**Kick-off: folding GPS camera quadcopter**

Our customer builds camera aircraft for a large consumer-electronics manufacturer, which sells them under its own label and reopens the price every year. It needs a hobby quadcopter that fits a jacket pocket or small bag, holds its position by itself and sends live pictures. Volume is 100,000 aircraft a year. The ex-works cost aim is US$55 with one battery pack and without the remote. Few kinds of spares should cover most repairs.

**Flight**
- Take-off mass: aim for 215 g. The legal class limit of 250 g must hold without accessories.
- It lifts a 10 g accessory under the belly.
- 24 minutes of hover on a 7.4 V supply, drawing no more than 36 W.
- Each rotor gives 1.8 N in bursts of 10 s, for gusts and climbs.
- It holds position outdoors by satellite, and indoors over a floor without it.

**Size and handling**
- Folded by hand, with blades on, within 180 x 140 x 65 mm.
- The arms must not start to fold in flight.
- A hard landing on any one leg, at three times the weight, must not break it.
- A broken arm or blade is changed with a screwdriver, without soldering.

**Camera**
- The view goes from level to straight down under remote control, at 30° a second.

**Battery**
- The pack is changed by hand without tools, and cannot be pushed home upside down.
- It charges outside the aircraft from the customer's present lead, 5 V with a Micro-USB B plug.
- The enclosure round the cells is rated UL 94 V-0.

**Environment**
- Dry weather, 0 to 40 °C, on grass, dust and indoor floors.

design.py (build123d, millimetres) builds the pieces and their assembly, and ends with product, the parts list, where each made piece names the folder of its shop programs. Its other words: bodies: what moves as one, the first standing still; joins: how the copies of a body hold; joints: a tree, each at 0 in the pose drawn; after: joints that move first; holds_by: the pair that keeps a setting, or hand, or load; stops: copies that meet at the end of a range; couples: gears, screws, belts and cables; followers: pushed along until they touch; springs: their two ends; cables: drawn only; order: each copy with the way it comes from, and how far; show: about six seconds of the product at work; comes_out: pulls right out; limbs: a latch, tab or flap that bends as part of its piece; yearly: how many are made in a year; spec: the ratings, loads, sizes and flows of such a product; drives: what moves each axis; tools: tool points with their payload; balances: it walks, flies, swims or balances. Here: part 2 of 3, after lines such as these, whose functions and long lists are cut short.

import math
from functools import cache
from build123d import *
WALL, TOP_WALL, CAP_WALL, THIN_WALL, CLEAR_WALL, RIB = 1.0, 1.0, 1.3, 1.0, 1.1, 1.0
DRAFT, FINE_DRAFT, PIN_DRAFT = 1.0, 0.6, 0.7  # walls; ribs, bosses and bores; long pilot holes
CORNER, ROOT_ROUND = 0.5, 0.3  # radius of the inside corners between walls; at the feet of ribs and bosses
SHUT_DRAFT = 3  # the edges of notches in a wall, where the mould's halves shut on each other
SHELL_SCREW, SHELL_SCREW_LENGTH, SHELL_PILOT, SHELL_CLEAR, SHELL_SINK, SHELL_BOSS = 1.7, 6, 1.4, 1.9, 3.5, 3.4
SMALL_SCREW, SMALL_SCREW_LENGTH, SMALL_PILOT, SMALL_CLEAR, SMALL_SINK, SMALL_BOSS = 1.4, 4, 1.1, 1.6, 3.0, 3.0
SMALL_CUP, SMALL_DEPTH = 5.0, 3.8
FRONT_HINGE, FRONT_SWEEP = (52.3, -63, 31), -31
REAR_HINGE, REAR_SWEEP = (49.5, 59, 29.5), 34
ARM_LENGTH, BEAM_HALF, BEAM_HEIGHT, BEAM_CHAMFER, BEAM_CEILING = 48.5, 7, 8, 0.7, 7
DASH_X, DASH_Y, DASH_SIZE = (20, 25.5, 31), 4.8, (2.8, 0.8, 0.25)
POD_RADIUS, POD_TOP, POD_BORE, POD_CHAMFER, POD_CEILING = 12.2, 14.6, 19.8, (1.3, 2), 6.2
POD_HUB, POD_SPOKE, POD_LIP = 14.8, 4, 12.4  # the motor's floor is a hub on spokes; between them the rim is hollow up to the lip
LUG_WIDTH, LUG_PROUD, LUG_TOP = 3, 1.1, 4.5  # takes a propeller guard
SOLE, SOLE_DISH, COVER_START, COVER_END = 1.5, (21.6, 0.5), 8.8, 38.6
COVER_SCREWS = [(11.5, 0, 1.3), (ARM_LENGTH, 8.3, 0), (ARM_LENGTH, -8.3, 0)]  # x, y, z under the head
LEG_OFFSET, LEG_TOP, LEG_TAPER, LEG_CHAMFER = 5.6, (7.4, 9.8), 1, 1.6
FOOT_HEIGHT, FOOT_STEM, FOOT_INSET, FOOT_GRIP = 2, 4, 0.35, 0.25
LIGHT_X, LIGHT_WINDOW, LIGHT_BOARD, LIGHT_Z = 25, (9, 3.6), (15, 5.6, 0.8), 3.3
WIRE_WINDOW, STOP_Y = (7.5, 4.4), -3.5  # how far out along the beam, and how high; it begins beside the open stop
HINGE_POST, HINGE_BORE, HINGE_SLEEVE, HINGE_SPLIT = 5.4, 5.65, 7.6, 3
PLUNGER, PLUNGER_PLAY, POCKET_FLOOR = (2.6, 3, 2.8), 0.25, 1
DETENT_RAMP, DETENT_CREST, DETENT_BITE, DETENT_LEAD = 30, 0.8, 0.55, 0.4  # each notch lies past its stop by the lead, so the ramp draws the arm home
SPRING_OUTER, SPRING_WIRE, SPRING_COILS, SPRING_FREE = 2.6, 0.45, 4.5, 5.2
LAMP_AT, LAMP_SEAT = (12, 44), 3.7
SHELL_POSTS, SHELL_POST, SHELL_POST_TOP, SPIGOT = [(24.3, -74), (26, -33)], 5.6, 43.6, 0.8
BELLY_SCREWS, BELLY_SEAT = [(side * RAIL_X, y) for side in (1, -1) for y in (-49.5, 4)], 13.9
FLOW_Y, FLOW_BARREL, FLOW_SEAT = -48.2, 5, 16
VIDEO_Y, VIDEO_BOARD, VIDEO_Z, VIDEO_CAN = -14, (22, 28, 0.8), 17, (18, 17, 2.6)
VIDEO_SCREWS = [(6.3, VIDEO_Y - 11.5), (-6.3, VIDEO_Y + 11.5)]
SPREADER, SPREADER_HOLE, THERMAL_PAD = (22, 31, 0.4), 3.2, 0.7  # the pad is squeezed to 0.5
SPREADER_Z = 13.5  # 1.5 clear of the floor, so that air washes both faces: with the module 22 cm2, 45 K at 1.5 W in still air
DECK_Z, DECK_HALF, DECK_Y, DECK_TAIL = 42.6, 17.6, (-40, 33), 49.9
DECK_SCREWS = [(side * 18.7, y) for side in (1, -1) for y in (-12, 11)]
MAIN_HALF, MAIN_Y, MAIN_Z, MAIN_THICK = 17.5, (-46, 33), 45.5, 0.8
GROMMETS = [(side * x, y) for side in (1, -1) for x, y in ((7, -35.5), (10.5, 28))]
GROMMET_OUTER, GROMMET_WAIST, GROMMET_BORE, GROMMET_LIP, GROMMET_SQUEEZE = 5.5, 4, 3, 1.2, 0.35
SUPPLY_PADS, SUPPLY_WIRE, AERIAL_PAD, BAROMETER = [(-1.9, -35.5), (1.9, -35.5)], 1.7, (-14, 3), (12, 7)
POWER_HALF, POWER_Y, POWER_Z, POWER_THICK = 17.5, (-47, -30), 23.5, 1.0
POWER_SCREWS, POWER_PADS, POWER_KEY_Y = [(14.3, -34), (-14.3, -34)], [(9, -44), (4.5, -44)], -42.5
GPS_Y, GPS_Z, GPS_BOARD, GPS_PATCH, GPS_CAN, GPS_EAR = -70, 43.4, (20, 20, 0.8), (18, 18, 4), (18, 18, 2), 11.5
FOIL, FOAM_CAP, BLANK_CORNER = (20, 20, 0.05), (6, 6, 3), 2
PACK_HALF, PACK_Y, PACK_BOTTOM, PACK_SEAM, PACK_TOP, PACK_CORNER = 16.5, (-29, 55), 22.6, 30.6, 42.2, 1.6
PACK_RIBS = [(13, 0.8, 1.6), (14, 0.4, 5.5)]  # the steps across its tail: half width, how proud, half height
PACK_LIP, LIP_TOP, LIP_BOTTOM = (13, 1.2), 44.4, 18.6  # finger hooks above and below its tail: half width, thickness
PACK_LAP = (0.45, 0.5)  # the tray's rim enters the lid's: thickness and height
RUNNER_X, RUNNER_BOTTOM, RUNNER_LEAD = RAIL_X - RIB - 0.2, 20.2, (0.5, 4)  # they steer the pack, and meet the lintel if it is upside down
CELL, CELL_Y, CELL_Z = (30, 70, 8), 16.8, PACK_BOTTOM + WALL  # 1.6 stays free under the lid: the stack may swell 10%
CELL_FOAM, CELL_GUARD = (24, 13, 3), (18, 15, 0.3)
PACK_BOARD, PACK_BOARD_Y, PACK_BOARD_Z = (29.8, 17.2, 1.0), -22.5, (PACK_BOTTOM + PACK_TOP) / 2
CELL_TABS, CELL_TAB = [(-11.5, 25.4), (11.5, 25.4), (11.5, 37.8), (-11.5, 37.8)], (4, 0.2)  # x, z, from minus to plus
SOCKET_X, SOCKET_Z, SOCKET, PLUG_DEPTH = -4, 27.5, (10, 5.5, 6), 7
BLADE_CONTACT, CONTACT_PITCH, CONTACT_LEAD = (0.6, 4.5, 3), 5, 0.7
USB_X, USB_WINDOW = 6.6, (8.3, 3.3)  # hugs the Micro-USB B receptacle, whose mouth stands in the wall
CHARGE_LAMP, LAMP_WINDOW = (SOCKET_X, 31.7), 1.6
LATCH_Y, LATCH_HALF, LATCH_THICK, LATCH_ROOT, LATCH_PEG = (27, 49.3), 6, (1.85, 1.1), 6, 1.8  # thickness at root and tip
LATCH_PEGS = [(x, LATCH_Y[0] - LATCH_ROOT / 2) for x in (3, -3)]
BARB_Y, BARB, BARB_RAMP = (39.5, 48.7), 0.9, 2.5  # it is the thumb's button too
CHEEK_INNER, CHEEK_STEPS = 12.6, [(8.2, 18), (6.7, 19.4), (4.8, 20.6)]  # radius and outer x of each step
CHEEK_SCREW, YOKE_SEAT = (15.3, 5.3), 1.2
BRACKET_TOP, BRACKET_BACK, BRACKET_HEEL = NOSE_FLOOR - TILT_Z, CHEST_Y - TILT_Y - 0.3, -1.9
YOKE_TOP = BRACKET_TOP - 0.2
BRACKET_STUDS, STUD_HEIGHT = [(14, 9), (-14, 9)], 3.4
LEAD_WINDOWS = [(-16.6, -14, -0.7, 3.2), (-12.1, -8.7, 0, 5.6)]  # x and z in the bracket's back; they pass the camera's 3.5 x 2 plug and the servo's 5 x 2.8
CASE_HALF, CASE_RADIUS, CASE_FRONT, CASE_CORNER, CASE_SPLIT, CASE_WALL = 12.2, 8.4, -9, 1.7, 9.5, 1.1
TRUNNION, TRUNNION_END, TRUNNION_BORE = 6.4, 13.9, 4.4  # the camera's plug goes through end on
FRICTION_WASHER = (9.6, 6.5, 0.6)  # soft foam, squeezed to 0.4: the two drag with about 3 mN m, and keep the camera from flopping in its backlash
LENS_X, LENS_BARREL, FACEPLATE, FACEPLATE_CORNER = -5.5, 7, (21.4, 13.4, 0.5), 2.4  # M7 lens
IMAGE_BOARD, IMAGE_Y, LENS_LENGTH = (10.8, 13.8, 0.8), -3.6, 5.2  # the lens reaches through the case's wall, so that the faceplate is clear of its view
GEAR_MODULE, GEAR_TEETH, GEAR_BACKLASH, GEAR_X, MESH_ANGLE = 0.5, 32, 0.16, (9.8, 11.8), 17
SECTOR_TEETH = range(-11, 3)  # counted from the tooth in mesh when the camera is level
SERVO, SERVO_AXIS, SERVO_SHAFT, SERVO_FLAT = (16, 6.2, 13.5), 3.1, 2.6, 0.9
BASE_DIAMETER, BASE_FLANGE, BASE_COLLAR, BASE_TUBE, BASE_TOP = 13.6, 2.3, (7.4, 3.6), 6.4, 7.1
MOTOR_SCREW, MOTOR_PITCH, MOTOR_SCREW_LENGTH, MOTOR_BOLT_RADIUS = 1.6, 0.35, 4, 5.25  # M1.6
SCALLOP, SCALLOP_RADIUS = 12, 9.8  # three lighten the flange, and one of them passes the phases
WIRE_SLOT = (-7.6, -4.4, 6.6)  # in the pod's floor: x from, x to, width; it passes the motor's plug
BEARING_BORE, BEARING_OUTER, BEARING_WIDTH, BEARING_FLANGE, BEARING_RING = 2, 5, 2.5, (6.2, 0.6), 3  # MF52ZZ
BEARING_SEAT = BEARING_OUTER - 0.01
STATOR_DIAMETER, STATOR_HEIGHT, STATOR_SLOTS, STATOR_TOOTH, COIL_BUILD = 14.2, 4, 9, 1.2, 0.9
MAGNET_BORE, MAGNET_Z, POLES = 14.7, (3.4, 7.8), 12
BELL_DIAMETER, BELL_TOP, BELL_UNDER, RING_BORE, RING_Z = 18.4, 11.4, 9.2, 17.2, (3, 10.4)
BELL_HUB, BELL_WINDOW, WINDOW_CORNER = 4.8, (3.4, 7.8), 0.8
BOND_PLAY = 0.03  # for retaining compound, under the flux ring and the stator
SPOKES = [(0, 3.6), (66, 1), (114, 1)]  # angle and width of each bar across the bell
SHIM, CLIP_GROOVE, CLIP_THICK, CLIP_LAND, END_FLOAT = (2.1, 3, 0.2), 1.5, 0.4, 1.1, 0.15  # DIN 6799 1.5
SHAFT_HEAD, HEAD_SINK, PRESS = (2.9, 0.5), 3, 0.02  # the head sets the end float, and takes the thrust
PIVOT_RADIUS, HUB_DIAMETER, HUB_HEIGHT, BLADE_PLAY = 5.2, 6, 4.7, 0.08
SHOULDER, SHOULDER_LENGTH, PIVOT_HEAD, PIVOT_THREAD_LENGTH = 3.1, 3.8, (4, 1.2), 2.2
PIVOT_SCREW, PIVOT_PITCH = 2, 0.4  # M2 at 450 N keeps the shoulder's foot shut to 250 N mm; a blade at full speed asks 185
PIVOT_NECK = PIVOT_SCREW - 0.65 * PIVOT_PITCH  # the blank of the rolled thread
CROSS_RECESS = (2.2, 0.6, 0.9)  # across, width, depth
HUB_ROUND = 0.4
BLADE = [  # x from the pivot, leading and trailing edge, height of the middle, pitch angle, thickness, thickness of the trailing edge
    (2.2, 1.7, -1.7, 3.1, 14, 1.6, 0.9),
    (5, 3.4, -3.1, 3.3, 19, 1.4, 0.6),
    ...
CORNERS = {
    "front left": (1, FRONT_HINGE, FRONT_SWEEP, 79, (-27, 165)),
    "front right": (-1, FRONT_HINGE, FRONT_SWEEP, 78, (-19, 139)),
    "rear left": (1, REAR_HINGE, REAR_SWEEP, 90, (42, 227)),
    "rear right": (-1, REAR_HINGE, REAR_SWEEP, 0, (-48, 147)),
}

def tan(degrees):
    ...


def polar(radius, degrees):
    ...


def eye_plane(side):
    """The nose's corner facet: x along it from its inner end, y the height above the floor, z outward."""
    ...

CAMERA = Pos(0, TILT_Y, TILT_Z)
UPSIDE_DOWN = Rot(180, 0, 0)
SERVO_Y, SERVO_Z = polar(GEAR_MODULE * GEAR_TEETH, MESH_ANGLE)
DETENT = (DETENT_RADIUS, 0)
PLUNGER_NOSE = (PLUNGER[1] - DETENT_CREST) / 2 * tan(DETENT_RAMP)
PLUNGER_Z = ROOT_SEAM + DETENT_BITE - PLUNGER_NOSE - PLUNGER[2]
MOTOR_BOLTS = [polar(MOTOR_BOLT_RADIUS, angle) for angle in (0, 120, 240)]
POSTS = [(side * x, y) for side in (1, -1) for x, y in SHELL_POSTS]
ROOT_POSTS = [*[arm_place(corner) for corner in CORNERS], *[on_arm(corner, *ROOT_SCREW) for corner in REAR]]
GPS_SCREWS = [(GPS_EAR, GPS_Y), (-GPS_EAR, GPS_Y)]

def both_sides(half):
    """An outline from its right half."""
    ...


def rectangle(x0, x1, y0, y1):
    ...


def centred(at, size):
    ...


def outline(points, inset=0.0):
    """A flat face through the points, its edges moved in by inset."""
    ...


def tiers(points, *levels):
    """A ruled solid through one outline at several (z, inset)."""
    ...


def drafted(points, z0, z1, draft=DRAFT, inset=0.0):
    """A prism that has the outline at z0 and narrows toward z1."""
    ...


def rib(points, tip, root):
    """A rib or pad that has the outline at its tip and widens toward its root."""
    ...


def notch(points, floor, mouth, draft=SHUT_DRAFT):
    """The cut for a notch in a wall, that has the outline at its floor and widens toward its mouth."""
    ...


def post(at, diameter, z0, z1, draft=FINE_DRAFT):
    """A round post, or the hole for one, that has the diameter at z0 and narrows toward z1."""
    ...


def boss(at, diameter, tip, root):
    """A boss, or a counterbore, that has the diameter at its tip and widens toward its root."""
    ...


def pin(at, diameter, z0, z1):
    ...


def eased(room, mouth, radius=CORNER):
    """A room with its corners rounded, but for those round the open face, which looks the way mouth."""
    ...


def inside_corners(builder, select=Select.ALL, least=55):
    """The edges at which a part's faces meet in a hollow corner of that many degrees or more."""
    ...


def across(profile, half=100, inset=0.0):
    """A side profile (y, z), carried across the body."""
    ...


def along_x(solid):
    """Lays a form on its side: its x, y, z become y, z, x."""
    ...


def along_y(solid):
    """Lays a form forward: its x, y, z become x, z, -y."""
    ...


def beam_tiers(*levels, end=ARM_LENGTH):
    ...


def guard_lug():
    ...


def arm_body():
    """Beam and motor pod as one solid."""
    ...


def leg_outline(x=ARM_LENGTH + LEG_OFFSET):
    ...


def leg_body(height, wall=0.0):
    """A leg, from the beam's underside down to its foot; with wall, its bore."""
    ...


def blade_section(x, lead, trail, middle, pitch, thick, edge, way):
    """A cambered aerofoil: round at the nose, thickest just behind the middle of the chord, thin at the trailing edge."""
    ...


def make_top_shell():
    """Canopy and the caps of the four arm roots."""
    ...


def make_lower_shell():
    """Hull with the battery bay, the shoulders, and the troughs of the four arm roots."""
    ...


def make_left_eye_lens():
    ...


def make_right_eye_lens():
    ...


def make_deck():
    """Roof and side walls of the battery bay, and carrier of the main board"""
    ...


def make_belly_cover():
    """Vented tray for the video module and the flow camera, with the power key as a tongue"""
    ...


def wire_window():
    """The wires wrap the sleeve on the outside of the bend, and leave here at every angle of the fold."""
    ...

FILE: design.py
def detent_pocket(wall=0.0):
    """Open above, so that spring and plunger stay in it until the cap is on; with wall, the block round it."""
    points = centred(DETENT, [size + PLUNGER_PLAY + 2 * wall for size in PLUNGER[:2]])
    return rib(points, POCKET_FLOOR - wall, BEAM_CEILING + 0.4) if wall else drafted(points, BEAM_HEIGHT, POCKET_FLOOR, FINE_DRAFT)


def arm_room(wall, ceiling, pod_ceiling):
    """The channel under the beam and the room under the motor's floor."""
    channel = beam_tiers((0, wall), (ceiling, wall + ceiling * tan(DRAFT)), end=COVER_END + 2.2)
    return eased(channel, (0, 0, -1)) + eased(post((ARM_LENGTH, 0), 2 * (POD_RADIUS - wall - 0.1), 0, pod_ceiling, DRAFT), (0, 0, -1))


def pod_pockets(wall):
    """They core the pod's rim from below, between the beam and the spokes that run to the lug and past the cover's two bosses."""
    centre, reach, start = (ARM_LENGTH, 0), 2 * POD_RADIUS, POD_CEILING - 1
    bars = [centred(centre, (reach, LUG_WIDTH)), centred(centre, (POD_SPOKE, reach)), rectangle(0, ARM_LENGTH, THIN_WALL - BEAM_HALF, BEAM_HALF - THIN_WALL)]
    floor = [post(centre, POD_HUB, start, POD_TOP, -SHUT_DRAFT), *[notch(bar, start, POD_TOP) for bar in bars]]
    room = post(centre, 2 * (POD_RADIUS - wall - 0.25), start, POD_LIP, DRAFT)
    return [eased(pocket, (0, 0, -1)) for pocket in (room - floor).solids()]


@cache
def make_arm_a():
    """Beam and motor pod, open below."""
    root = BEAM_CEILING + 0.4
    slot_from, slot_to, slot_width = WIRE_SLOT
    with BuildPart() as arm:
        add(arm_body())
        add(arm_room(THIN_WALL, BEAM_CEILING, POD_CEILING), mode=Mode.SUBTRACT)
        add(eased(post((ARM_LENGTH, 0), POD_BORE, POD_TOP, BEAM_HEIGHT, DRAFT), (0, 0, 1)), mode=Mode.SUBTRACT)
        add(wire_window(), mode=Mode.SUBTRACT)
        # hinge sleeve with its lead-ins, the detent's pocket, and a gusset behind the open stop
        add(boss((0, 0), HINGE_SLEEVE, 0, root))
        fillet(inside_corners(arm, Select.LAST), CORNER)
        add([detent_pocket(THIN_WALL - 0.1), rib([(-6.4, -6.4), (-4.2, -6.4), (-6.4, -4.2)], 0, root)])
        # a lintel and a web frame the wire window, and tie the side wall to the pocket
        window_end, wall_middle = WIRE_WINDOW[0] + 0.1, BEAM_HALF - THIN_WALL / 2
        add([rib(rectangle(0, window_end + RIB, wall_middle - 1.5 * RIB, wall_middle), WIRE_WINDOW[1], root), rib(rectangle(window_end, window_end + RIB, 1.5, wall_middle), 0.1, root)])
        add([*[post((0, 0), HINGE_BORE, z, BEAM_HEIGHT / 2, DRAFT) for z in (0, BEAM_HEIGHT)], detent_pocket()], mode=Mode.SUBTRACT)
        add([post((0, 0), HINGE_BORE + 0.5, z, abs(z - 0.4), 45) for z in (0, BEAM_HEIGHT)], mode=Mode.SUBTRACT)
        # bosses for the leg cover, and a rib that backs the light board
        for x, y, seat in COVER_SCREWS:
            add(boss((x, y), SMALL_BOSS, seat + THIN_WALL, root))
            fillet(inside_corners(arm, Select.LAST), ROOT_ROUND)
            add(pin((x, y), SMALL_PILOT, seat, POD_CEILING), mode=Mode.SUBTRACT)
        add(rib(centred((LIGHT_X + 5, 0), (RIB, 5)), LIGHT_Z + LIGHT_BOARD[2], root))
        fillet(inside_corners(arm, Select.LAST), ROOT_ROUND)
        # the motor's floor: its spokes, a seat for its lower bearing, three bolt holes, a slot for the phases
        add(pod_pockets(THIN_WALL), mode=Mode.SUBTRACT)
        with BuildSketch(Plane((ARM_LENGTH, 0, POD_CEILING))):
            Circle(BEARING_FLANGE[0] / 2 + 0.1)
            with Locations(*MOTOR_BOLTS):
                Circle(MOTOR_SCREW / 2 + 0.1)
            with Locations(((slot_from + slot_to) / 2, 0)):
                RectangleRounded(slot_to - slot_from, slot_width, 0.8)
        extrude(amount=BEAM_HEIGHT - POD_CEILING, mode=Mode.SUBTRACT)
        with BuildSketch(Plane.XY.offset(BEAM_HEIGHT)):
            with Locations(*[(x, y) for x in DASH_X for y in (DASH_Y, -DASH_Y)]):
                Rectangle(*DASH_SIZE[:2])
        extrude(amount=-DASH_SIZE[2], mode=Mode.SUBTRACT)
    return arm.part


def make_arm_b():
    with BuildPart() as arm:
        add(make_arm_a())
        mirror(about=Plane.XZ, mode=Mode.REPLACE)
    return arm.part


def leg_cover_sinks():
    return [boss((x, y), SMALL_SINK, seat, -SOLE - 1) for x, y, seat in COVER_SCREWS]


def sole_dish():
    """Thins the sole from above, between the strip and the leg."""
    lands = [drafted(points, 0, -SOLE, 0) for points in (leg_outline(), rectangle(COVER_START, COVER_END, -BEAM_HALF, BEAM_HALF))]
    return post((ARM_LENGTH, 0), SOLE_DISH[0], 0, -SOLE_DISH[1], 15) - lands


def make_leg_cover(height):
    """Closes the beam and the pod from below, and carries the hollow leg."""
    half = BEAM_HALF - THIN_WALL - 0.1
    with BuildPart() as cover:
        add([post((ARM_LENGTH, 0), 2 * POD_RADIUS, 0, -SOLE, 15), drafted(guard_lug(), 0, -SOLE), leg_body(height)])
        add(sole_dish(), mode=Mode.SUBTRACT)
        add(drafted(rectangle(COVER_START, COVER_END, -half, half), 0, THIN_WALL))
        add([boss((x, y), SMALL_CUP, seat + THIN_WALL, 0 if seat else -SOLE_DISH[1]) for x, y, seat in COVER_SCREWS])
        add([leg_body(height, THIN_WALL), *leg_cover_sinks()], mode=Mode.SUBTRACT)
        with BuildSketch():
            with Locations(*[(x, y) for x, y, _ in COVER_SCREWS]):
                Circle(SMALL_CLEAR / 2)
            with Locations((LIGHT_X, 0)):
                RectangleRounded(*LIGHT_WINDOW, 1)
        extrude(amount=3, mode=Mode.SUBTRACT)
    return cover.part


def make_front_leg_cover():
    return make_leg_cover(FRONT_HINGE[2])


def make_rear_leg_cover():
    return make_leg_cover(REAR_HINGE[2])


def make_foot():
    """A soft pad. The leg's bore widens upward, so the stem swells behind its mouth."""
    with BuildPart() as foot:
        add(drafted(leg_outline(0), FOOT_HEIGHT, 0, 6, LEG_TAPER + FOOT_INSET))
        bore = LEG_TAPER + THIN_WALL
        add(tiers(leg_outline(0), (FOOT_HEIGHT, bore - FOOT_GRIP), (FOOT_HEIGHT + FOOT_STEM - 1, bore - FOOT_GRIP + 0.05), (FOOT_HEIGHT + FOOT_STEM, bore + 0.25)))
    return foot.part


def make_light_lens():
    """Fills the window under the beam; the light board lies on its two feet."""
    with BuildPart() as lens:
        with BuildSketch():
            RectangleRounded(LIGHT_WINDOW[0] - 0.2, LIGHT_WINDOW[1] - 0.2, 0.9)
        extrude(amount=THIN_WALL)
        add(drafted(centred((0, 0), LIGHT_BOARD), THIN_WALL, LIGHT_Z))
        add(drafted(centred((0, 0), (LIGHT_BOARD[0] - 2.5, 10)), THIN_WALL + CLEAR_WALL, LIGHT_Z + 1, -DRAFT), mode=Mode.SUBTRACT)
    return lens.part


def make_light_board():
    with BuildPart() as board:
        with BuildSketch():
            Rectangle(*LIGHT_BOARD[:2])
        extrude(amount=LIGHT_BOARD[2])
    return board.part


def make_green_light_board():
    return make_light_board()


def make_red_light_board():
    return make_light_board()


def tube(outer, bore, z0, z1):
    with BuildPart() as part:
        with BuildSketch(Plane.XY.offset(z0)):
            Circle(outer / 2)
            Circle(bore / 2, mode=Mode.SUBTRACT)
        extrude(amount=z1 - z0)
    return part.part


def make_detent_spring():
    return tube(SPRING_OUTER, SPRING_OUTER - 2 * SPRING_WIRE, 0, PLUNGER_Z - POCKET_FLOOR)


def make_detent_plunger():
    """An acetal wedge: its flat ramps bear on those of the cap's notches"""
    half, top = PLUNGER[1] / 2, PLUNGER[2] + PLUNGER_NOSE
    with BuildPart() as plunger:
        add(drafted(centred((0, 0), PLUNGER), 0, top, FINE_DRAFT))
        add(across(both_sides([(half + 1, -1), (half + 1, PLUNGER[2] - tan(DETENT_RAMP)), (DETENT_CREST / 2, top)])), mode=Mode.INTERSECT)
    return plunger.part


# ---------------------------------------------------------------- motors and blades

UPPER_BEARING_TOP = BASE_TOP + BEARING_FLANGE[1]
CLIP_Z = -BEARING_FLANGE[1] - END_FLOAT - SHIM[2] - CLIP_THICK
SHAFT_END, HEAD_SEAT = CLIP_Z - CLIP_LAND, BELL_TOP - SHAFT_HEAD[1]
EDGE_BREAK, LEAD_IN = 0.2, 0.15


def turned(*profile):
    """A body of revolution about z, from its (radius, z) profile."""
    with BuildPart() as part:
        with BuildSketch(Plane.XZ):
            Polygon(*profile, align=None)
        revolve(axis=Axis.Z)
    return part.part


def base_profile():
    """The motor base's outside, from the tube's end down to the flange's foot."""
    tube_r, collar_r, flange_r, c = BASE_TUBE / 2, BASE_COLLAR[0] / 2, BASE_DIAMETER / 2, EDGE_BREAK
    return [(tube_r - c, BASE_TOP), (tube_r, BASE_TOP - c), (tube_r, BASE_COLLAR[1]), (collar_r, BASE_COLLAR[1]), (collar_r, BASE_FLANGE), (flange_r - c, BASE_FLANGE), (flange_r, BASE_FLANGE - c), (flange_r, 0)]


def make_motor_base():
    """Flange and bearing tube; one reamed bore takes both flanged bearings."""
    with BuildPart() as base:
        bore = BEARING_SEAT / 2
        add(turned((bore + LEAD_IN, 0), (bore, LEAD_IN), (bore, BASE_TOP - LEAD_IN), (bore + LEAD_IN, BASE_TOP), *base_profile()))
        with BuildSketch():
            with Locations(*MOTOR_BOLTS):
                Circle(MOTOR_SCREW / 2)
            with PolarLocations(SCALLOP_RADIUS, len(MOTOR_BOLTS), start_angle=180):
                Circle(SCALLOP / 2)
        extrude(amount=BASE_FLANGE, mode=Mode.SUBTRACT)
    return base.part


def bell_profile():
    """The bell's underside and rim, from the hub's nose out and up."""
    rim, spigot, c = BELL_DIAMETER / 2, (RING_BORE - BOND_PLAY) / 2, EDGE_BREAK
    return [(BEARING_RING / 2, UPPER_BEARING_TOP), (BELL_HUB / 2, BELL_UNDER - 0.6), (BELL_HUB / 2, BELL_UNDER), (spigot - c, BELL_UNDER), (spigot, BELL_UNDER + c), (spigot, RING_Z[1]), (rim, RING_Z[1]), (rim, BELL_TOP)]


@cache
def bell_windows():
    with BuildSketch() as windows:
        Circle(BELL_WINDOW[1])
        Circle(BELL_WINDOW[0], mode=Mode.SUBTRACT)
        for angle, width in SPOKES:
            Rectangle(BELL_DIAMETER, width, rotation=angle, mode=Mode.SUBTRACT)
        fillet(windows.vertices(), WINDOW_CORNER)
    return windows.sketch


def make_bell():
    """Spoked top of the rotor, with the two tapped holes for the blades."""
    with BuildPart() as bell:
        bore, sink = BEARING_BORE / 2, HEAD_SINK / 2
        add(turned((sink, BELL_TOP), (sink, HEAD_SEAT), (bore + LEAD_IN, HEAD_SEAT), (bore, HEAD_SEAT - LEAD_IN), (bore, UPPER_BEARING_TOP), *bell_profile()))
        with BuildSketch(Plane.XY.offset(BELL_UNDER)):
            add(bell_windows())
            with GridLocations(2 * PIVOT_RADIUS, 0, 2, 1):
                Circle(PIVOT_SCREW / 2)
        extrude(amount=BELL_TOP - BELL_UNDER, mode=Mode.SUBTRACT)
    return bell.part


def make_flux_ring():
    return tube(BELL_DIAMETER, RING_BORE, *RING_Z)


def shaft_profile():
    """From the clip's end up: the groove, the journal for both bearings, the bell's seat, the head on which the bell stops."""
    journal, seat, groove, head, c = BEARING_BORE / 2 - 0.005, (BEARING_BORE + PRESS) / 2, CLIP_GROOVE / 2, SHAFT_HEAD[0] / 2, EDGE_BREAK
    return [(journal - c, SHAFT_END), (journal, SHAFT_END + c), (journal, CLIP_Z), (groove, CLIP_Z), (groove, CLIP_Z + CLIP_THICK + 0.05), (journal, CLIP_Z + CLIP_THICK + 0.05),
            (journal, UPPER_BEARING_TOP), (seat, UPPER_BEARING_TOP + c), (seat, HEAD_SEAT), (head, HEAD_SEAT), (head, BELL_TOP)]


def make_shaft():
    return turned((0, SHAFT_END), *shaft_profile(), (0, BELL_TOP))


def make_stator_stack():
    with BuildPart() as stack:
        with BuildSketch(Plane.XY.offset(BASE_COLLAR[1])):
            Circle(STATOR_DIAMETER / 2)
            Circle(STATOR_DIAMETER / 2 - 0.6, mode=Mode.SUBTRACT)
            with PolarLocations(STATOR_DIAMETER / 2, STATOR_SLOTS, start_angle=180 / STATOR_SLOTS):
                Rectangle(2, 1.1, mode=Mode.SUBTRACT)
            Circle(BASE_TUBE / 2 + 0.7)
            with PolarLocations(5.2, STATOR_SLOTS):
                Rectangle(3, STATOR_TOOTH)
            Circle((BASE_TUBE + BOND_PLAY) / 2, mode=Mode.SUBTRACT)
        extrude(amount=STATOR_HEIGHT)
    return stack.part


def make_winding():
    """Nine coils, and the ring of wire that links them."""
    middle = BASE_COLLAR[1] + STATOR_HEIGHT / 2
    with BuildPart() as coil:
        with BuildSketch(Plane.YZ.offset(4.05).shift_origin((4.05, 0, middle))):
            RectangleRounded(STATOR_TOOTH + 1.6, STATOR_HEIGHT + 2 * COIL_BUILD, 1)
            Rectangle(STATOR_TOOTH, STATOR_HEIGHT, mode=Mode.SUBTRACT)
        extrude(amount=2.25)
    with BuildPart() as winding:
        with PolarLocations(0, STATOR_SLOTS):
            add(coil.part)
        add(tube(11.8, 10.2, BASE_COLLAR[1] - COIL_BUILD - 0.15, BASE_COLLAR[1] - 0.4))
    return winding.part


def make_magnets():
    """Twelve arcs, spaced by a thin carrier above them, whose rim seats on the bell."""
    with BuildPart() as magnets:
        add([tube(RING_BORE - 0.04, MAGNET_BORE, *MAGNET_Z), tube(RING_BORE - 0.04, RING_BORE - 1.2, MAGNET_Z[1], BELL_UNDER)])
        with BuildSketch(Plane.XY.offset(MAGNET_Z[0])):
            with PolarLocations(RING_BORE / 2, POLES):
                Rectangle(4, 0.7)
        extrude(amount=MAGNET_Z[1] - MAGNET_Z[0] - 0.3, mode=Mode.SUBTRACT)
    return magnets.part


def raceway(radius):
    middle = BEARING_WIDTH / 2
    return [(radius, middle - 0.4), (radius - 0.25, middle - 0.2), (radius - 0.25, middle + 0.2), (radius, middle + 0.4)]


def make_bearing_outer():
    """With its shields and its row of balls; it stands on its flange."""
    inner, outer, (flange, thick) = BEARING_RING / 2 + 0.02, BEARING_OUTER / 2, BEARING_FLANGE
    return turned((inner, 0.1), (outer - 0.4, 0.1), (outer - 0.4, 0), (flange / 2, 0), (flange / 2, thick), (outer, thick), (outer, BEARING_WIDTH), (inner, BEARING_WIDTH), *raceway(inner)[::-1])


def make_bearing_inner():
    bore, ring = BEARING_BORE / 2, BEARING_RING / 2
    return turned((bore, 0), (ring, 0), *raceway(ring), (ring, BEARING_WIDTH), (bore, BEARING_WIDTH))


def make_shim():
    return tube(SHIM[1], SHIM[0], 0, SHIM[2])


def make_clip():
    with BuildPart() as clip:
        with BuildSketch():
            Circle(2)
            Circle(CLIP_GROOVE / 2, mode=Mode.SUBTRACT)
            Rectangle(3, 1.28, align=(Align.MIN, Align.CENTER), mode=Mode.SUBTRACT)
        extrude(amount=CLIP_THICK)
    return clip.part


def make_blade(way):
    """A folding blade; way 1 turns anticlockwise, seen from above."""
    seat = SHOULDER_LENGTH - 2 * BLADE_PLAY
    with BuildPart() as blade:
        add(pin((0, 0), HUB_DIAMETER, 0, HUB_HEIGHT))
        fillet(blade.edges().group_by(Axis.Z)[-1], HUB_ROUND)
        add(Solid.make_loft([blade_section(*row, way) for row in BLADE]))
        add([pin((0, 0), SHOULDER + 0.2, 0, seat), pin((0, 0), PIVOT_HEAD[0] + 0.2, seat, HUB_HEIGHT)], mode=Mode.SUBTRACT)
    return blade.part


def make_blade_a():
    return make_blade(1)


def make_blade_b():
    return make_blade(-1)

def cross_recess():
    long, short = CROSS_RECESS[0] / 2, CROSS_RECESS[1] / 2
    return both_sides([(short, -long), (short, -short), (long, -short), (long, short), (short, short), (short, long)])


def blade_screw_profile(shank=PIVOT_SCREW):
    """The neck flares into the shoulder."""
    head, top, neck = PIVOT_HEAD[0] / 2, SHOULDER_LENGTH + PIVOT_HEAD[1], PIVOT_NECK / 2
    thread = [(shank / 2, -PIVOT_PITCH), (neck, -PIVOT_PITCH)] if shank > PIVOT_NECK else []
    return [(0, -PIVOT_THREAD_LENGTH), (shank / 2, -PIVOT_THREAD_LENGTH), *thread, (neck, -PIVOT_PITCH / 2), (PIVOT_SCREW / 2 - 0.01, 0), (SHOULDER / 2, 0), (SHOULDER / 2, SHOULDER_LENGTH),
            (head, SHOULDER_LENGTH), (head, top - 0.3), (head - 0.4, top), (0, top)]


def make_blade_screw():
    """M2 shoulder screw: it is tightened on the bell and leaves the blade free."""
    top = SHOULDER_LENGTH + PIVOT_HEAD[1]
    with BuildPart() as screw:
        add(turned(*blade_screw_profile()))
        with BuildSketch(Plane.XY.offset(top)):
            Polygon(*cross_recess(), align=None)
        extrude(amount=-CROSS_RECESS[2], mode=Mode.SUBTRACT)
    return screw.part


# ---------------------------------------------------------------- camera


def gear_outline(teeth, first):
    """The edges of the named involute teeth, tooth 0 pointing at the angle first."""
    pitch = GEAR_MODULE * GEAR_TEETH / 2
    base, root, tip, step = pitch * math.cos(math.radians(20)), pitch - 1.25 * GEAR_MODULE, pitch + GEAR_MODULE, 360 / GEAR_TEETH
    involute = lambda r: math.degrees(math.sqrt(max(r * r / base**2 - 1, 0)) - math.acos(min(base / r, 1)))
    half = lambda r: step / 4 - math.degrees(GEAR_BACKLASH / 4 / pitch) + involute(pitch) - involute(r)
    edges = []
    for k in teeth:
        at = lambda r, side: polar(r, first + k * step + side * half(r))
        edges += [
            Edge.make_three_point_arc(at(root, -1), at(pitch, -1), at(tip, -1)),
            Edge.make_line(at(tip, -1), at(tip, 1)),
            Edge.make_three_point_arc(at(tip, 1), at(pitch, 1), at(root, 1)),
            Edge.make_line(at(root, 1), polar(root, first + (k + 1) * step - half(root))),
        ]
    return edges


def case_section(inset, x):
    """The camera case seen from the side: round behind, square in front."""
    radius, front, corner = CASE_RADIUS - inset, CASE_FRONT + inset, max(CASE_CORNER - inset, 0.4)
    near, cut = front + corner, corner * (1 - math.sqrt(0.5))
    edges = [Edge.make_three_point_arc((x, 0, -radius), (x, radius, 0), (x, 0, radius)), Edge.make_line((x, front, radius - corner), (x, front, corner - radius))]
    for up in (1, -1):
        edges += [Edge.make_line((x, 0, up * radius), (x, near, up * radius)), Edge.make_three_point_arc((x, near, up * radius), (x, front + cut, up * (radius - cut)), (x, front, up * (radius - corner)))]
    return Wire(edges)


def case_body(x0, x1, inset=0.0):
    return Solid.make_loft([case_section(inset, x0), case_section(inset + abs(x1 - x0) * tan(FINE_DRAFT), x1)], ruled=True)


def lens_hole(reach=2.0):
    return along_y(pin((LENS_X, 0), LENS_BARREL + 0.2, -CASE_FRONT - CASE_WALL - 0.4, -CASE_FRONT + reach))


def make_camera_case():
    """A tub, open toward the gear end, with the hollow trunnion. The sensor board slides in behind two ribs, and is pushed forward onto them."""
    floor = CASE_WALL - CASE_HALF
    with BuildPart() as case:
        add(case_body(CASE_SPLIT, -CASE_HALF))
        fillet(case.edges().group_by(Axis.X)[0], 1.2)
        add(case_body(CASE_SPLIT, floor, CASE_WALL), mode=Mode.SUBTRACT)
        seat = IMAGE_Y - 0.1
        for up in (1, -1):
            add(along_x(rib(rectangle(seat - CASE_WALL, seat, up * 6, up * 7.6), 0, floor - 0.1)))
        add(along_x(pin((0, 0), TRUNNION, floor, -TRUNNION_END)))
        add([along_x(pin((0, 0), TRUNNION_BORE, floor, -TRUNNION_END)), lens_hole()], mode=Mode.SUBTRACT)
    return case.part


def make_camera_end_cover():
    """Closes the case, and carries the driven trunnion and the toothed sector."""
    teeth, step = gear_outline(SECTOR_TEETH, MESH_ANGLE), 360 / GEAR_TEETH
    sector = Face(Wire([*teeth, Edge.make_line(teeth[-1] @ 1, (0, 0)), Edge.make_line((0, 0), teeth[0] @ 0)]))
    first, last = MESH_ANGLE + (SECTOR_TEETH[0] - 0.1) * step, MESH_ANGLE + (SECTOR_TEETH[-1] + 0.6) * step
    lane = [(0, 0), *[polar(14, first + k * (last - first) / 4) for k in range(5)]]
    with BuildPart() as cover:
        add(case_body(CASE_SPLIT, CASE_HALF))
        fillet(cover.edges().group_by(Axis.X)[-1], 1.2)
        add(along_x(drafted(lane, CASE_SPLIT, CASE_HALF, 0)), mode=Mode.SUBTRACT)
        with BuildSketch(Plane.YZ.offset(CASE_SPLIT)):
            add(sector)
        extrude(amount=CASE_HALF - CASE_SPLIT)
        add([case_body(CASE_SPLIT, CASE_SPLIT - 1.5, CASE_WALL + 0.1), along_x(pin((0, 0), TRUNNION, CASE_HALF, TRUNNION_END))])
        add(case_body(CASE_SPLIT - 1.5, CASE_HALF - CASE_WALL, 2 * CASE_WALL + 0.1), mode=Mode.SUBTRACT)
        add(along_x(pin((0, 0), TRUNNION_BORE, CASE_SPLIT, TRUNNION_END - CASE_WALL)), mode=Mode.SUBTRACT)
    return cover.part


def make_friction_washer():
    return tube(*FRICTION_WASHER[:2], 0, FRICTION_WASHER[2])


def make_faceplate():
    with BuildPart() as plate:
        with BuildSketch():
            RectangleRounded(*FACEPLATE[:2], FACEPLATE_CORNER)
            with Locations((LENS_X, 0)):
                Circle(LENS_BARREL / 2, mode=Mode.SUBTRACT)
        extrude(amount=FACEPLATE[2])
    return plate.part


def make_image_module():
    """Lens, holder, sensor board and the root of its lead."""
    front = LENS_LENGTH - IMAGE_Y
    with BuildPart() as module:
        with BuildSketch(Plane.XZ.offset(-IMAGE_Y).shift_origin((LENS_X, IMAGE_Y, 0))):
            Rectangle(*IMAGE_BOARD[:2])
        extrude(amount=-IMAGE_BOARD[2])
        add([along_y(drafted(centred((LENS_X, 0), (8.5, 8.5)), -IMAGE_Y, 2.2 - IMAGE_Y, 0)), along_y(pin((LENS_X, 0), LENS_BARREL, -IMAGE_Y, front))])
        add(along_y(post((LENS_X, 0), 5, front, front - 0.7, 60)), mode=Mode.SUBTRACT)
        add(along_y(drafted(centred((LENS_X + 1, 0), (4, 6)), -IMAGE_Y, -3.2 - IMAGE_Y, 0)))
    return module.part


def cheek_steps(way, wall=0.0):
    """The stepped drums on one side of the split: way 1 behind it, -1 ahead of it. With wall, their hollows."""
    drums = []
    for side in (1, -1):
        for radius, end in CHEEK_STEPS[way > 0:]:
            inner = CHEEK_INNER + wall if way < 0 else CHEEK_STEPS[0][1] - WALL - 0.3 - wall
            slab = along_y(drafted(rectangle(side * inner, side * (end - wall), -10, 10), 0, -way * 10))
            drums.append(along_x(pin((0, 0), 2 * (radius - wall), side * 10, side * 25)) & slab)
    return drums


def bracket_bay(x0, x1, wall):
    """A length of the bracket's section, from the split back; its floor rises to meet the hull."""
    back, low = BRACKET_BACK - wall, 1.04 * wall - CHEEK_STEPS[0][0]
    lean, rise = back * tan(FINE_DRAFT), (BRACKET_HEEL + CHEEK_STEPS[0][0]) * back / BRACKET_BACK
    mouth, end = rectangle(x0, x1, low, BRACKET_TOP - wall), rectangle(x0 + lean, x1 - lean, low + rise, BRACKET_TOP - wall - lean * bool(wall))
    return along_y(Solid.make_loft([outline(mouth).outer_wire(), Pos(0, 0, -back) * outline(end).outer_wire()], ruled=True))


def bracket_notch():
    """Open below, where the camera swings and the gear turns."""
    half = CHEEK_INNER - 0.05
    return drafted([(-half, -1), (half, -1), (half - 0.3, 21.5), (GEAR_X[0] - 0.8, 21.5), (GEAR_X[0] - 1, 11), (0.15 - half, 11)], -12, -0.5, 0)


def cheek_screws():
    return [(side * CHEEK_SCREW[0], CHEEK_SCREW[1]) for side in (1, -1)]


def bracket_cores():
    """Hollow the two long screw bosses from behind."""
    return [along_y(boss(at, 2, -6, -BRACKET_BACK - 1)) for at in cheek_screws()]


def bracket_pilots():
    return [pin(at, SMALL_PILOT, BRACKET_TOP - 0.2, BRACKET_TOP + STUD_HEIGHT) for at in BRACKET_STUDS]


def trunnion_bores():
    return [along_x(pin((0, 0), TRUNNION + 0.2, side * 12, side * (TRUNNION_END + 0.3))) for side in (1, -1)]


@cache
def make_camera_bracket():
    """Servo housing and the rear halves of the cheeks, open toward the front."""
    outer, back = CHEEK_STEPS[0][1], BRACKET_BACK - WALL / 2
    seat, bottom = SERVO_Y + SERVO[1] / 2, SERVO_Z - SERVO_AXIS
    with BuildPart() as bracket:
        add([bracket_bay(-outer, outer, 0), *cheek_steps(1)])
        # the servo's bay, which takes the whole width above the long bosses for the yoke's screws, and in each cheek a pocket below them
        level = along_y(rib(centred((0, CHEEK_SCREW[1]), (2 * outer, 3.6)), 0, -back))
        layer = lambda x0, x1, which: (bracket_bay(x0, x1, WALL) - level).solids().sort_by(Axis.Z)[which]
        pockets = [layer(WALL - outer, outer - WALL, -1), layer(CHEEK_INNER + WALL, outer - WALL, 0), layer(WALL - outer, -CHEEK_INNER - WALL, 0)]
        add([eased(room, (0, -1, 0)) for room in (bracket_bay(-CHEEK_INNER, CHEEK_INNER, WALL), *pockets)], mode=Mode.SUBTRACT)
        # the servo's pocket: a shelf, two ribs behind it, a fence at each end
        add([along_y(rib(rectangle(-6, 6, bottom - 0.15 - WALL, bottom - 0.15), 2 - SERVO_Y, -back)),
             *[along_y(rib(rectangle(side * 4, side * (4 + WALL), bottom - 0.5, BRACKET_TOP - 0.5), -seat, -back)) for side in (1, -1)],
             *[along_y(rib(rectangle(side * (SERVO[0] / 2 + 0.15), side * (SERVO[0] / 2 + 0.15 + WALL), 9, BRACKET_TOP - 0.5), 1.5 - SERVO_Y, -back)) for side in (1, -1)]])
        fillet(inside_corners(bracket, Select.LAST), ROOT_ROUND)
        below_screws = along_y(drafted(rectangle(-30, 30, -10, CHEEK_SCREW[1] - 2), 0, -10))
        for hollow in cheek_steps(1, WALL):
            add(hollow & below_screws, mode=Mode.SUBTRACT)
        add([bracket_notch(), *trunnion_bores()], mode=Mode.SUBTRACT)
        # pilot holes for the yoke, studs that enter the nose's floor
        add([*[along_y(pin(at, SMALL_PILOT, 0, -4.5)) for at in cheek_screws()], *bracket_cores()], mode=Mode.SUBTRACT)
        add([post(at, SMALL_BOSS, BRACKET_TOP, BRACKET_TOP + STUD_HEIGHT) for at in BRACKET_STUDS])
        add(bracket_pilots(), mode=Mode.SUBTRACT)
        with BuildSketch(Plane.XZ.offset(-BRACKET_BACK)):
            for x0, x1, z0, z1 in LEAD_WINDOWS:
                with Locations(((x0 + x1) / 2, (z0 + z1) / 2)):
                    RectangleRounded(x1 - x0, z1 - z0, CORNER)
        extrude(amount=WALL + CORNER, mode=Mode.SUBTRACT)
    return bracket.part


def yoke_sinks():
    return [along_y(boss(at, SMALL_SINK, YOKE_SEAT, 10)) for at in cheek_screws()]


def yoke_hollows():
    below_screws = along_y(drafted(rectangle(-30, 30, -10, CHEEK_SCREW[1] - 2.5), 0, 10))
    return [hollow & below_screws for hollow in cheek_steps(-1, CASE_WALL)]


def make_camera_yoke():
    """The front halves of both cheeks, joined by the wall above the camera."""
    outer = CHEEK_STEPS[0][1]
    with BuildPart() as yoke:
        add(along_y(drafted(both_sides([(CHEEK_INNER, CASE_RADIUS + 0.6), (CHEEK_INNER, 3), (outer, 3), (outer, YOKE_TOP)]), 0, YOKE_SEAT)))
        for drum in cheek_steps(-1):
            add(drum)
        for hollow in [*yoke_hollows(), *trunnion_bores(), *yoke_sinks()]:
            add(hollow, mode=Mode.SUBTRACT)
        add([along_y(pin(at, SMALL_CLEAR, 0, 2)) for at in cheek_screws()], mode=Mode.SUBTRACT)
    return yoke.part


def flatted_shaft(diameter, z0, z1):
    return pin((0, 0), diameter, z0, z1) - drafted(rectangle(SERVO_FLAT + (diameter - SERVO_SHAFT) / 2, 5, -5, 5), z0 - 1, z1 + 1, 0)


def make_servo_gear():
    """Pressed on the flat of the servo's shaft; the bracket's wall keeps it from walking off"""
    width = GEAR_X[1] - GEAR_X[0]
    with BuildPart() as gear:
        with BuildSketch():
            add(Face(Wire(gear_outline(range(GEAR_TEETH), MESH_ANGLE + 180 + 180 / GEAR_TEETH))))
            with PolarLocations(4.3, 4):
                Circle(1.4, mode=Mode.SUBTRACT)
        extrude(amount=width)
        add(flatted_shaft(SERVO_SHAFT - 0.08, 0, width), mode=Mode.SUBTRACT)
    return gear.part


def make_servo_case():
    """Its shaft lies along x, through the origin."""
    with BuildPart() as case:
        with Locations((0, 0, SERVO[2] / 2 - SERVO_AXIS)):
            Box(*SERVO)
        fillet(case.edges().filter_by(Axis.X), 0.6)
        add(along_x(pin((0, 0), SERVO_SHAFT + 0.06, SERVO[0] / 2 - 3, SERVO[0] / 2)), mode=Mode.SUBTRACT)
    return case.part


def make_servo_output():
    with BuildPart() as shaft:
        add([pin((0, 0), SERVO_SHAFT, SERVO[0] / 2 - 3, SERVO[0] / 2 + 0.1), pin((0, 0), 4, SERVO[0] / 2 + 0.1, GEAR_X[0]), flatted_shaft(SERVO_SHAFT, GEAR_X[0], GEAR_X[1])])
    return shaft.part


# ---------------------------------------------------------------- battery pack


def pack_body(z, wall=0.0, floor=None):
    """Tray or lid, from the seam to the height z; with wall, the room inside, under a floor as thick unless another is given."""
    up = 1 if z > PACK_SEAM else -1
    with BuildPart() as body:
        with BuildSketch(Plane.XY.offset(PACK_SEAM)):
            with Locations((0, sum(PACK_Y) / 2)):
                RectangleRounded(2 * (PACK_HALF - wall), PACK_Y[1] - PACK_Y[0] - 2 * wall, PACK_CORNER + 0.3 - wall)
        extrude(amount=z - PACK_SEAM - up * (wall if floor is None else floor), taper=FINE_DRAFT)
        if floor is None:
            fillet(body.edges().group_by(Axis.Z)[-1 if up > 0 else 0], CORNER if wall else 0.8)
    return body.part


def pack_windows(up):
    """Notches in the nose, open to the seam: half of the charging port in each, the socket's in the tray, the charging lamp's in the lid."""
    own = (CHARGE_LAMP[0], LAMP_WINDOW, CHARGE_LAMP[1] + LAMP_WINDOW / 2) if up > 0 else (SOCKET_X, SOCKET[0] + 0.2, SOCKET_Z - SOCKET[2] / 2 - 0.15)
    return [notch(centred((x, PACK_Y[0]), (width, 3)), z, PACK_SEAM - 2 * up) for x, width, z in (own, (USB_X, USB_WINDOW[0], PACK_SEAM + up * USB_WINDOW[1] / 2))]


def pack_half(z, lip):
    """What tray and lid share: a shell, the ribbed tail with its finger hook, slots for the board."""
    up = 1 if z > PACK_SEAM else -1
    with BuildPart() as half:
        add(pack_body(z))
        add([drafted(rectangle(-wide, wide, PACK_Y[1] - 0.6, PACK_Y[1] + proud), PACK_SEAM, PACK_SEAM + up * high) for wide, proud, high in PACK_RIBS])
        add(rib(rectangle(-PACK_LIP[0], PACK_LIP[0], PACK_Y[1] - PACK_LIP[1] - 0.25, PACK_Y[1] - 0.25), lip, z - up * 0.9))
        add(pack_body(z, WALL), mode=Mode.SUBTRACT)
        tip = z - up * (WALL + 1.3)
        for y in (PACK_BOARD_Y - PACK_BOARD[2] - 0.65, PACK_BOARD_Y + 0.65):
            add([rib(rectangle(side * 13.4, side * (PACK_HALF - 0.6), y - WALL / 2, y + WALL / 2), tip, z - up * WALL / 2) for side in (1, -1)])
    return half.part


def make_battery_tray():
    """The cells lie flat on its closed floor. Under it run the two runners, with the latch's pegs between them"""
    floor, rim, (inward, lead) = PACK_BOTTOM + WALL / 2, PACK_SEAM + PACK_LAP[1], RUNNER_LEAD
    with BuildPart() as tray:
        add(pack_half(PACK_BOTTOM, LIP_BOTTOM))
        add(pack_body(rim, WALL - PACK_LAP[0], 0) - pack_body(rim, WALL, 0))
        add(pack_windows(-1), mode=Mode.SUBTRACT)
        line = [(RUNNER_X - inward, PACK_Y[0] + 0.1), (RUNNER_X, PACK_Y[0] + lead), (RUNNER_X, PACK_Y[1] - 1)]
        runner = [*[(x + RIB / 2, y) for x, y in line], *[(x - RIB / 2, y) for x, y in line[::-1]]]
        add([rib([(side * x, y) for x, y in runner], RUNNER_BOTTOM, floor + 0.3) for side in (1, -1)])
        fillet(inside_corners(tray, Select.LAST).filter_by(lambda edge: edge.length > lead), ROOT_ROUND)
        add([boss(at, LATCH_PEG, RUNNER_BOTTOM + 0.3, floor) for at in LATCH_PEGS])
    return tray.part


def make_battery_lid():
    with BuildPart() as lid:
        add(pack_half(PACK_TOP, LIP_TOP))
        add([pack_body(PACK_SEAM + PACK_LAP[1] + 0.1, WALL - PACK_LAP[0] - 0.05, 0), *pack_windows(1)], mode=Mode.SUBTRACT)
    return lid.part


def make_battery_latch():
    """A tongue outside the case, with a barb that drops behind the hull's sill; the tray's floor ends its travel"""
    (root, tip), (thick, thin), z = LATCH_Y, LATCH_THICK, RUNNER_BOTTOM
    with BuildPart() as latch:
        add(drafted(rectangle(-LATCH_HALF, LATCH_HALF, root - LATCH_ROOT, tip), z, PACK_BOTTOM))
        add(across([(root, PACK_BOTTOM + 1), (root, PACK_BOTTOM), (root + 0.5, z + thick), (root + 6, z + thick), (tip - 3, z + thin), (tip + 1, z + thin), (tip + 1, PACK_BOTTOM + 1)]), mode=Mode.SUBTRACT)
        add(across([(BARB_Y[0], z), (BARB_Y[0] + BARB_RAMP, z - BARB), (BARB_Y[1], z - BARB), (BARB_Y[1], z)], LATCH_HALF))
        add([pin(at, LATCH_PEG + 0.15, z, PACK_BOTTOM) for at in LATCH_PEGS], mode=Mode.SUBTRACT)
    return latch.part


def make_cell():
    """A pouch cell with its two tabs, lying about the origin."""
    reach = CELL_Y - CELL[1] / 2 - PACK_BOARD_Y
    with BuildPart() as cell:
        Box(*CELL)
        fillet(cell.edges().filter_by(Axis.Y), 1.5)
        with Locations(*[(x, -CELL[1] / 2, z - CELL_Z - CELL[2] / 2) for x, z in CELL_TABS[:2]]):
            Box(CELL_TAB[0], reach, CELL_TAB[1], align=(Align.CENTER, Align.MAX, Align.CENTER))
    return cell.part


def make_slab(size, corner=0.0):
    with BuildPart() as slab:
        with BuildSketch():
            RectangleRounded(*size[:2], corner) if corner else Rectangle(*size[:2])
        extrude(amount=size[2])
    return slab.part


def make_cell_foam():
    """Cushions the cells' tail ends, and leaves the room above them free"""
    return make_slab(CELL_FOAM, BLANK_CORNER)


def make_cell_guard():
    """Stuck on the cells' ends; keeps the board's pins off the pouches"""
    return make_slab(CELL_GUARD, BLANK_CORNER)


def make_battery_board():
    return make_slab(PACK_BOARD)


def blade_contacts(*levels, tall=0.0):
    """The two blades, or their slots, reaching along +y from the origin through (y, inset) levels."""
    size = (BLADE_CONTACT[0], BLADE_CONTACT[2] + tall)
    return [along_y(tiers(centred((side * CONTACT_PITCH / 2, 0), size), *[(-y, inset) for y, inset in levels])) for side in (1, -1)]


def make_battery_socket():
    """Its slots open as funnels. Socket and plug are without their solder pins"""
    with BuildPart() as socket:
        Box(*SOCKET, align=(Align.CENTER, Align.MIN, Align.CENTER))
        add(blade_contacts((0, -CONTACT_LEAD), (2 * CONTACT_LEAD, -0.02), (BLADE_CONTACT[1] + 0.2, -0.02), tall=0.8), mode=Mode.SUBTRACT)
    return socket.part


def make_battery_plug():
    with BuildPart() as plug:
        Box(SOCKET[0], PLUG_DEPTH, SOCKET[2], align=(Align.CENTER, Align.MAX, Align.CENTER))
        add(blade_contacts((0, 0), (BLADE_CONTACT[1] - CONTACT_LEAD, 0), (BLADE_CONTACT[1], 0.2)))
    return plug.part


# ---------------------------------------------------------------- boards, sensors and small parts


def make_main_board():
    with BuildPart() as board:
        with BuildSketch():
            with Locations((0, sum(MAIN_Y) / 2)):
                RectangleRounded(2 * MAIN_HALF, MAIN_Y[1] - MAIN_Y[0], 1.5)
            with Locations(*GROMMETS):
                Circle(GROMMET_WAIST / 2, mode=Mode.SUBTRACT)
        extrude(amount=MAIN_THICK)
    return board.part


def make_power_board():
    with BuildPart() as board:
        with BuildSketch():
            with Locations((0, sum(POWER_Y) / 2)):
                RectangleRounded(2 * POWER_HALF, POWER_Y[1] - POWER_Y[0], 1.5)
            with Locations(*POWER_SCREWS):
                Circle(SMALL_CLEAR / 2, mode=Mode.SUBTRACT)
        extrude(amount=POWER_THICK)
    return board.part


def make_grommet():
    """Origin in the board's underside."""
    bore, waist, outer, lip = GROMMET_BORE / 2, GROMMET_WAIST / 2, GROMMET_OUTER / 2, GROMMET_LIP
    return turned((bore, -lip), (outer, -lip), (outer, 0), (waist, 0), (waist, MAIN_THICK), (outer, MAIN_THICK), (outer, MAIN_THICK + lip), (bore, MAIN_THICK + lip))


def make_barometer_foam():
    return make_slab(FOAM_CAP, BLANK_CORNER)


def make_gps_module():
    """Patch aerial above its board, receiver and compass in a can below; origin under the board."""
    with BuildPart() as module:
        with BuildSketch():
            RectangleRounded(*GPS_BOARD[:2], 1)
            SlotCenterToCenter(2 * GPS_EAR, 5)
            with GridLocations(2 * GPS_EAR, 0, 2, 1):
                Circle(SMALL_CLEAR / 2, mode=Mode.SUBTRACT)
        extrude(amount=GPS_BOARD[2])
        with BuildSketch(Plane.XY.offset(GPS_BOARD[2])):
            RectangleRounded(*GPS_PATCH[:2], 2)
        extrude(amount=GPS_PATCH[2])
        Box(*GPS_CAN, align=(Align.CENTER, Align.CENTER, Align.MAX))
    return module.part


def make_gps_foil():
    return make_slab(FOIL, BLANK_CORNER)


def make_video_module():
    """Encoder and Wi-Fi radio under a can that faces down; origin under the board."""
    with BuildPart() as module:
        with BuildSketch():
            RectangleRounded(*VIDEO_BOARD[:2], 1)
            with Locations(*[(x, y - VIDEO_Y) for x, y in VIDEO_SCREWS]):
                Circle(SMALL_CLEAR / 2, mode=Mode.SUBTRACT)
        extrude(amount=VIDEO_BOARD[2])
        Box(*VIDEO_CAN, align=(Align.CENTER, Align.CENTER, Align.MAX))
        with Locations((-2.5, -VIDEO_BOARD[1] / 2, 0)):  # the row of its three sockets
            Box(13, 3, 2, align=(Align.CENTER, Align.MIN, Align.MAX))
    return module.part


def make_thermal_pad():
    return make_slab((*VIDEO_CAN[:2], THERMAL_PAD))


def make_heat_spreader():
    with BuildPart() as plate:
        with BuildSketch():
            RectangleRounded(*SPREADER[:2], BLANK_CORNER)
            with Locations(*[(x, y - VIDEO_Y) for x, y in VIDEO_SCREWS]):
                Circle(SPREADER_HOLE / 2, mode=Mode.SUBTRACT)
        extrude(amount=SPREADER[2])
    return plate.part


def make_flow_camera():
    """Looks down; origin under the shoulder that it sits on."""
    with BuildPart() as camera:
        Box(7, 7, 2.2, align=(Align.CENTER, Align.CENTER, Align.MIN))
        with Locations((0, 0, 2.2)):
            Box(9, 9, 0.8, align=(Align.CENTER, Align.CENTER, Align.MIN))
        add(pin((0, 0), FLOW_BARREL, 0, -3.2))
        add(post((0, 0), 3.4, -3.2, -2.6, 60), mode=Mode.SUBTRACT)
    return camera.part


def make_lamp():
    with BuildPart() as lamp:
        add([pin((0, 0), 3.8, 0, 1), pin((0, 0), 3, 1, 5.16)])
        fillet(lamp.edges().group_by(Axis.Z)[-1], 1.45)
        Box(3, 0.5, 4, align=(Align.CENTER, Align.CENTER, Align.MAX))
    return lamp.part


def make_screw(diameter, length, head, height, point=0.8):
    """A pan head screw with a cross recess; origin under the head."""
    tip = [(0, -length), (0.15, -length), (diameter / 2, point * diameter - length)] if point else [(0, -length), (diameter / 2, -length)]
    with BuildPart() as screw:
        add(turned(*tip, (diameter / 2, 0), (head / 2, 0), (head / 2, 0.55 * height), (0.35 * head, height), (0, height)))
        with BuildSketch(Plane.XY.offset(height)):
            Rectangle(diameter, 0.4)
            Rectangle(0.4, diameter)
        extrude(amount=-height / 2, mode=Mode.SUBTRACT)
    return screw.part


# ---------------------------------------------------------------- the assembly

BLADES = [(corner, k) for corner in CORNERS for k in (0, 1)]
SERVO_PLACE = CAMERA * Pos(0, SERVO_Y, SERVO_Z)
ON_SHAFT = Plane.YZ.location
CELL_PLACES = [Location((0, CELL_Y, CELL_Z + CELL[2] / 2)), Location((0, CELL_Y, CELL_Z + 1.5 * CELL[2]), (0, 180, 0))]
FACE_PLACE = CAMERA * Location((CASE_SPLIT, CASE_FRONT, 0), (0, 0, -FINE_DRAFT)) * Pos(-CASE_SPLIT, 0, 0) * Plane.XZ.location

if __name__ == "__main__":
    arm_a, arm_b, front_cover, rear_cover, foot = make_arm_a(), make_arm_b(), make_front_leg_cover(), make_rear_leg_cover(), make_foot()
    light_lens, green_light, red_light, spring, plunger = make_light_lens(), make_green_light_board(), make_red_light_board(), make_detent_spring(), make_detent_plunger()
    base, stack, winding, outer_ring, inner_ring = make_motor_base(), make_stator_stack(), make_winding(), make_bearing_outer(), make_bearing_inner()
    bell, flux_ring, magnets, shaft, shim, clip = make_bell(), make_flux_ring(), make_magnets(), make_shaft(), make_shim(), make_clip()
    blade_a, blade_b, blade_screw, grommet, lamp, cell = make_blade_a(), make_blade_b(), make_blade_screw(), make_grommet(), make_lamp(), make_cell()
    shell_screw = make_screw(SHELL_SCREW, SHELL_SCREW_LENGTH, 3.2, 1.4)
    small_screw = make_screw(SMALL_SCREW, SMALL_SCREW_LENGTH, 2.7, 1.15)
    washer_screw = make_screw(SMALL_SCREW, SMALL_SCREW_LENGTH, 4.5, 1.15)
    motor_screw = make_screw(MOTOR_SCREW, MOTOR_SCREW_LENGTH, 4, 1.1, point=0)
    washer = make_friction_washer()
    bearing_seats = [Pos(0, 0, -BEARING_FLANGE[1]), Pos(0, 0, UPPER_BEARING_TOP) * UPSIDE_DOWN]
    light_seat = Pos(LIGHT_X, 0, LIGHT_Z + LIGHT_BOARD[2]) * UPSIDE_DOWN

    assembly = Compound(children=[
        Location() * make_lower_shell(),  # Lower shell-1
        Location() * make_top_shell(),  # Top shell-1
        eye_plane(1).location * make_left_eye_lens(),  # Left eye lens-1
        eye_plane(-1).location * make_right_eye_lens(),  # Right eye lens-1
        *[eye_plane(side).location * Pos(side * LAMP_AT[0], LAMP_AT[1], -LAMP_SEAT - 1) * lamp for side in (1, -1)],  # Nose lamp
        Pos(0, GPS_Y, GPS_Z) * make_gps_module(),  # GPS module-1
        Pos(0, GPS_Y, GPS_Z - GPS_CAN[2] - FOIL[2]) * make_gps_foil(),  # GPS foil-1
        *[Pos(*at, GPS_Z) * UPSIDE_DOWN * small_screw for at in GPS_SCREWS],  # GPS screw
        *[place * Pos(0, 0, HINGE_SPLIT - WALL) * UPSIDE_DOWN * shell_screw for place in ROOT_POSTS[:4]],  # Hinge screw
        *[place * Pos(0, 0, HINGE_SPLIT - WALL) * UPSIDE_DOWN * shell_screw for place in ROOT_POSTS[4:]],  # Shell screw
        *[Pos(*at, SHELL_POST_TOP - SPIGOT - WALL) * UPSIDE_DOWN * shell_screw for at in POSTS],  # Shell screw
        Location() * make_deck(),  # Deck-1
        *[Pos(*at, DECK_Z + WALL) * small_screw for at in DECK_SCREWS],  # Deck screw
        Pos(0, 0, MAIN_Z) * make_main_board(),  # Main board-1
        *[Pos(*at, MAIN_Z) * grommet for at in GROMMETS],  # Grommet
        *[Pos(*at, MAIN_Z + MAIN_THICK + GROMMET_LIP - GROMMET_SQUEEZE) * washer_screw for at in GROMMETS],  # Main board screw
        Pos(*BAROMETER, MAIN_Z + MAIN_THICK) * make_barometer_foam(),  # Barometer foam-1
        Pos(0, 0, POWER_Z) * make_power_board(),  # Power board-1
        Pos(SOCKET_X, PACK_Y[0] - 0.1, SOCKET_Z) * make_battery_plug(),  # Battery plug-1
        *[Pos(*at, POWER_Z + POWER_THICK) * small_screw for at in POWER_SCREWS],  # Power board screw
        Location() * make_belly_cover(),  # Belly cover-1
        Pos(0, VIDEO_Y, SPREADER_Z) * make_heat_spreader(),  # Heat spreader-1
        Pos(0, VIDEO_Y, SPREADER_Z + SPREADER[2]) * make_thermal_pad(),  # Thermal pad-1
        Pos(0, VIDEO_Y, VIDEO_Z) * make_video_module(),  # Video module-1
        *[Pos(*at, VIDEO_Z + VIDEO_BOARD[2]) * small_screw for at in VIDEO_SCREWS],  # Video screw
        Pos(0, FLOW_Y, FLOW_SEAT) * make_flow_camera(),  # Flow camera-1
        *[Pos(*at, BELLY_SEAT) * UPSIDE_DOWN * small_screw for at in BELLY_SCREWS],  # Belly screw
        CAMERA * make_camera_bracket(),  # Camera bracket-1
        CAMERA * make_camera_yoke(),  # Camera yoke-1
        *[CAMERA * Plane.XZ.location * Pos(*at, YOKE_SEAT) * small_screw for at in cheek_screws()],  # Yoke screw
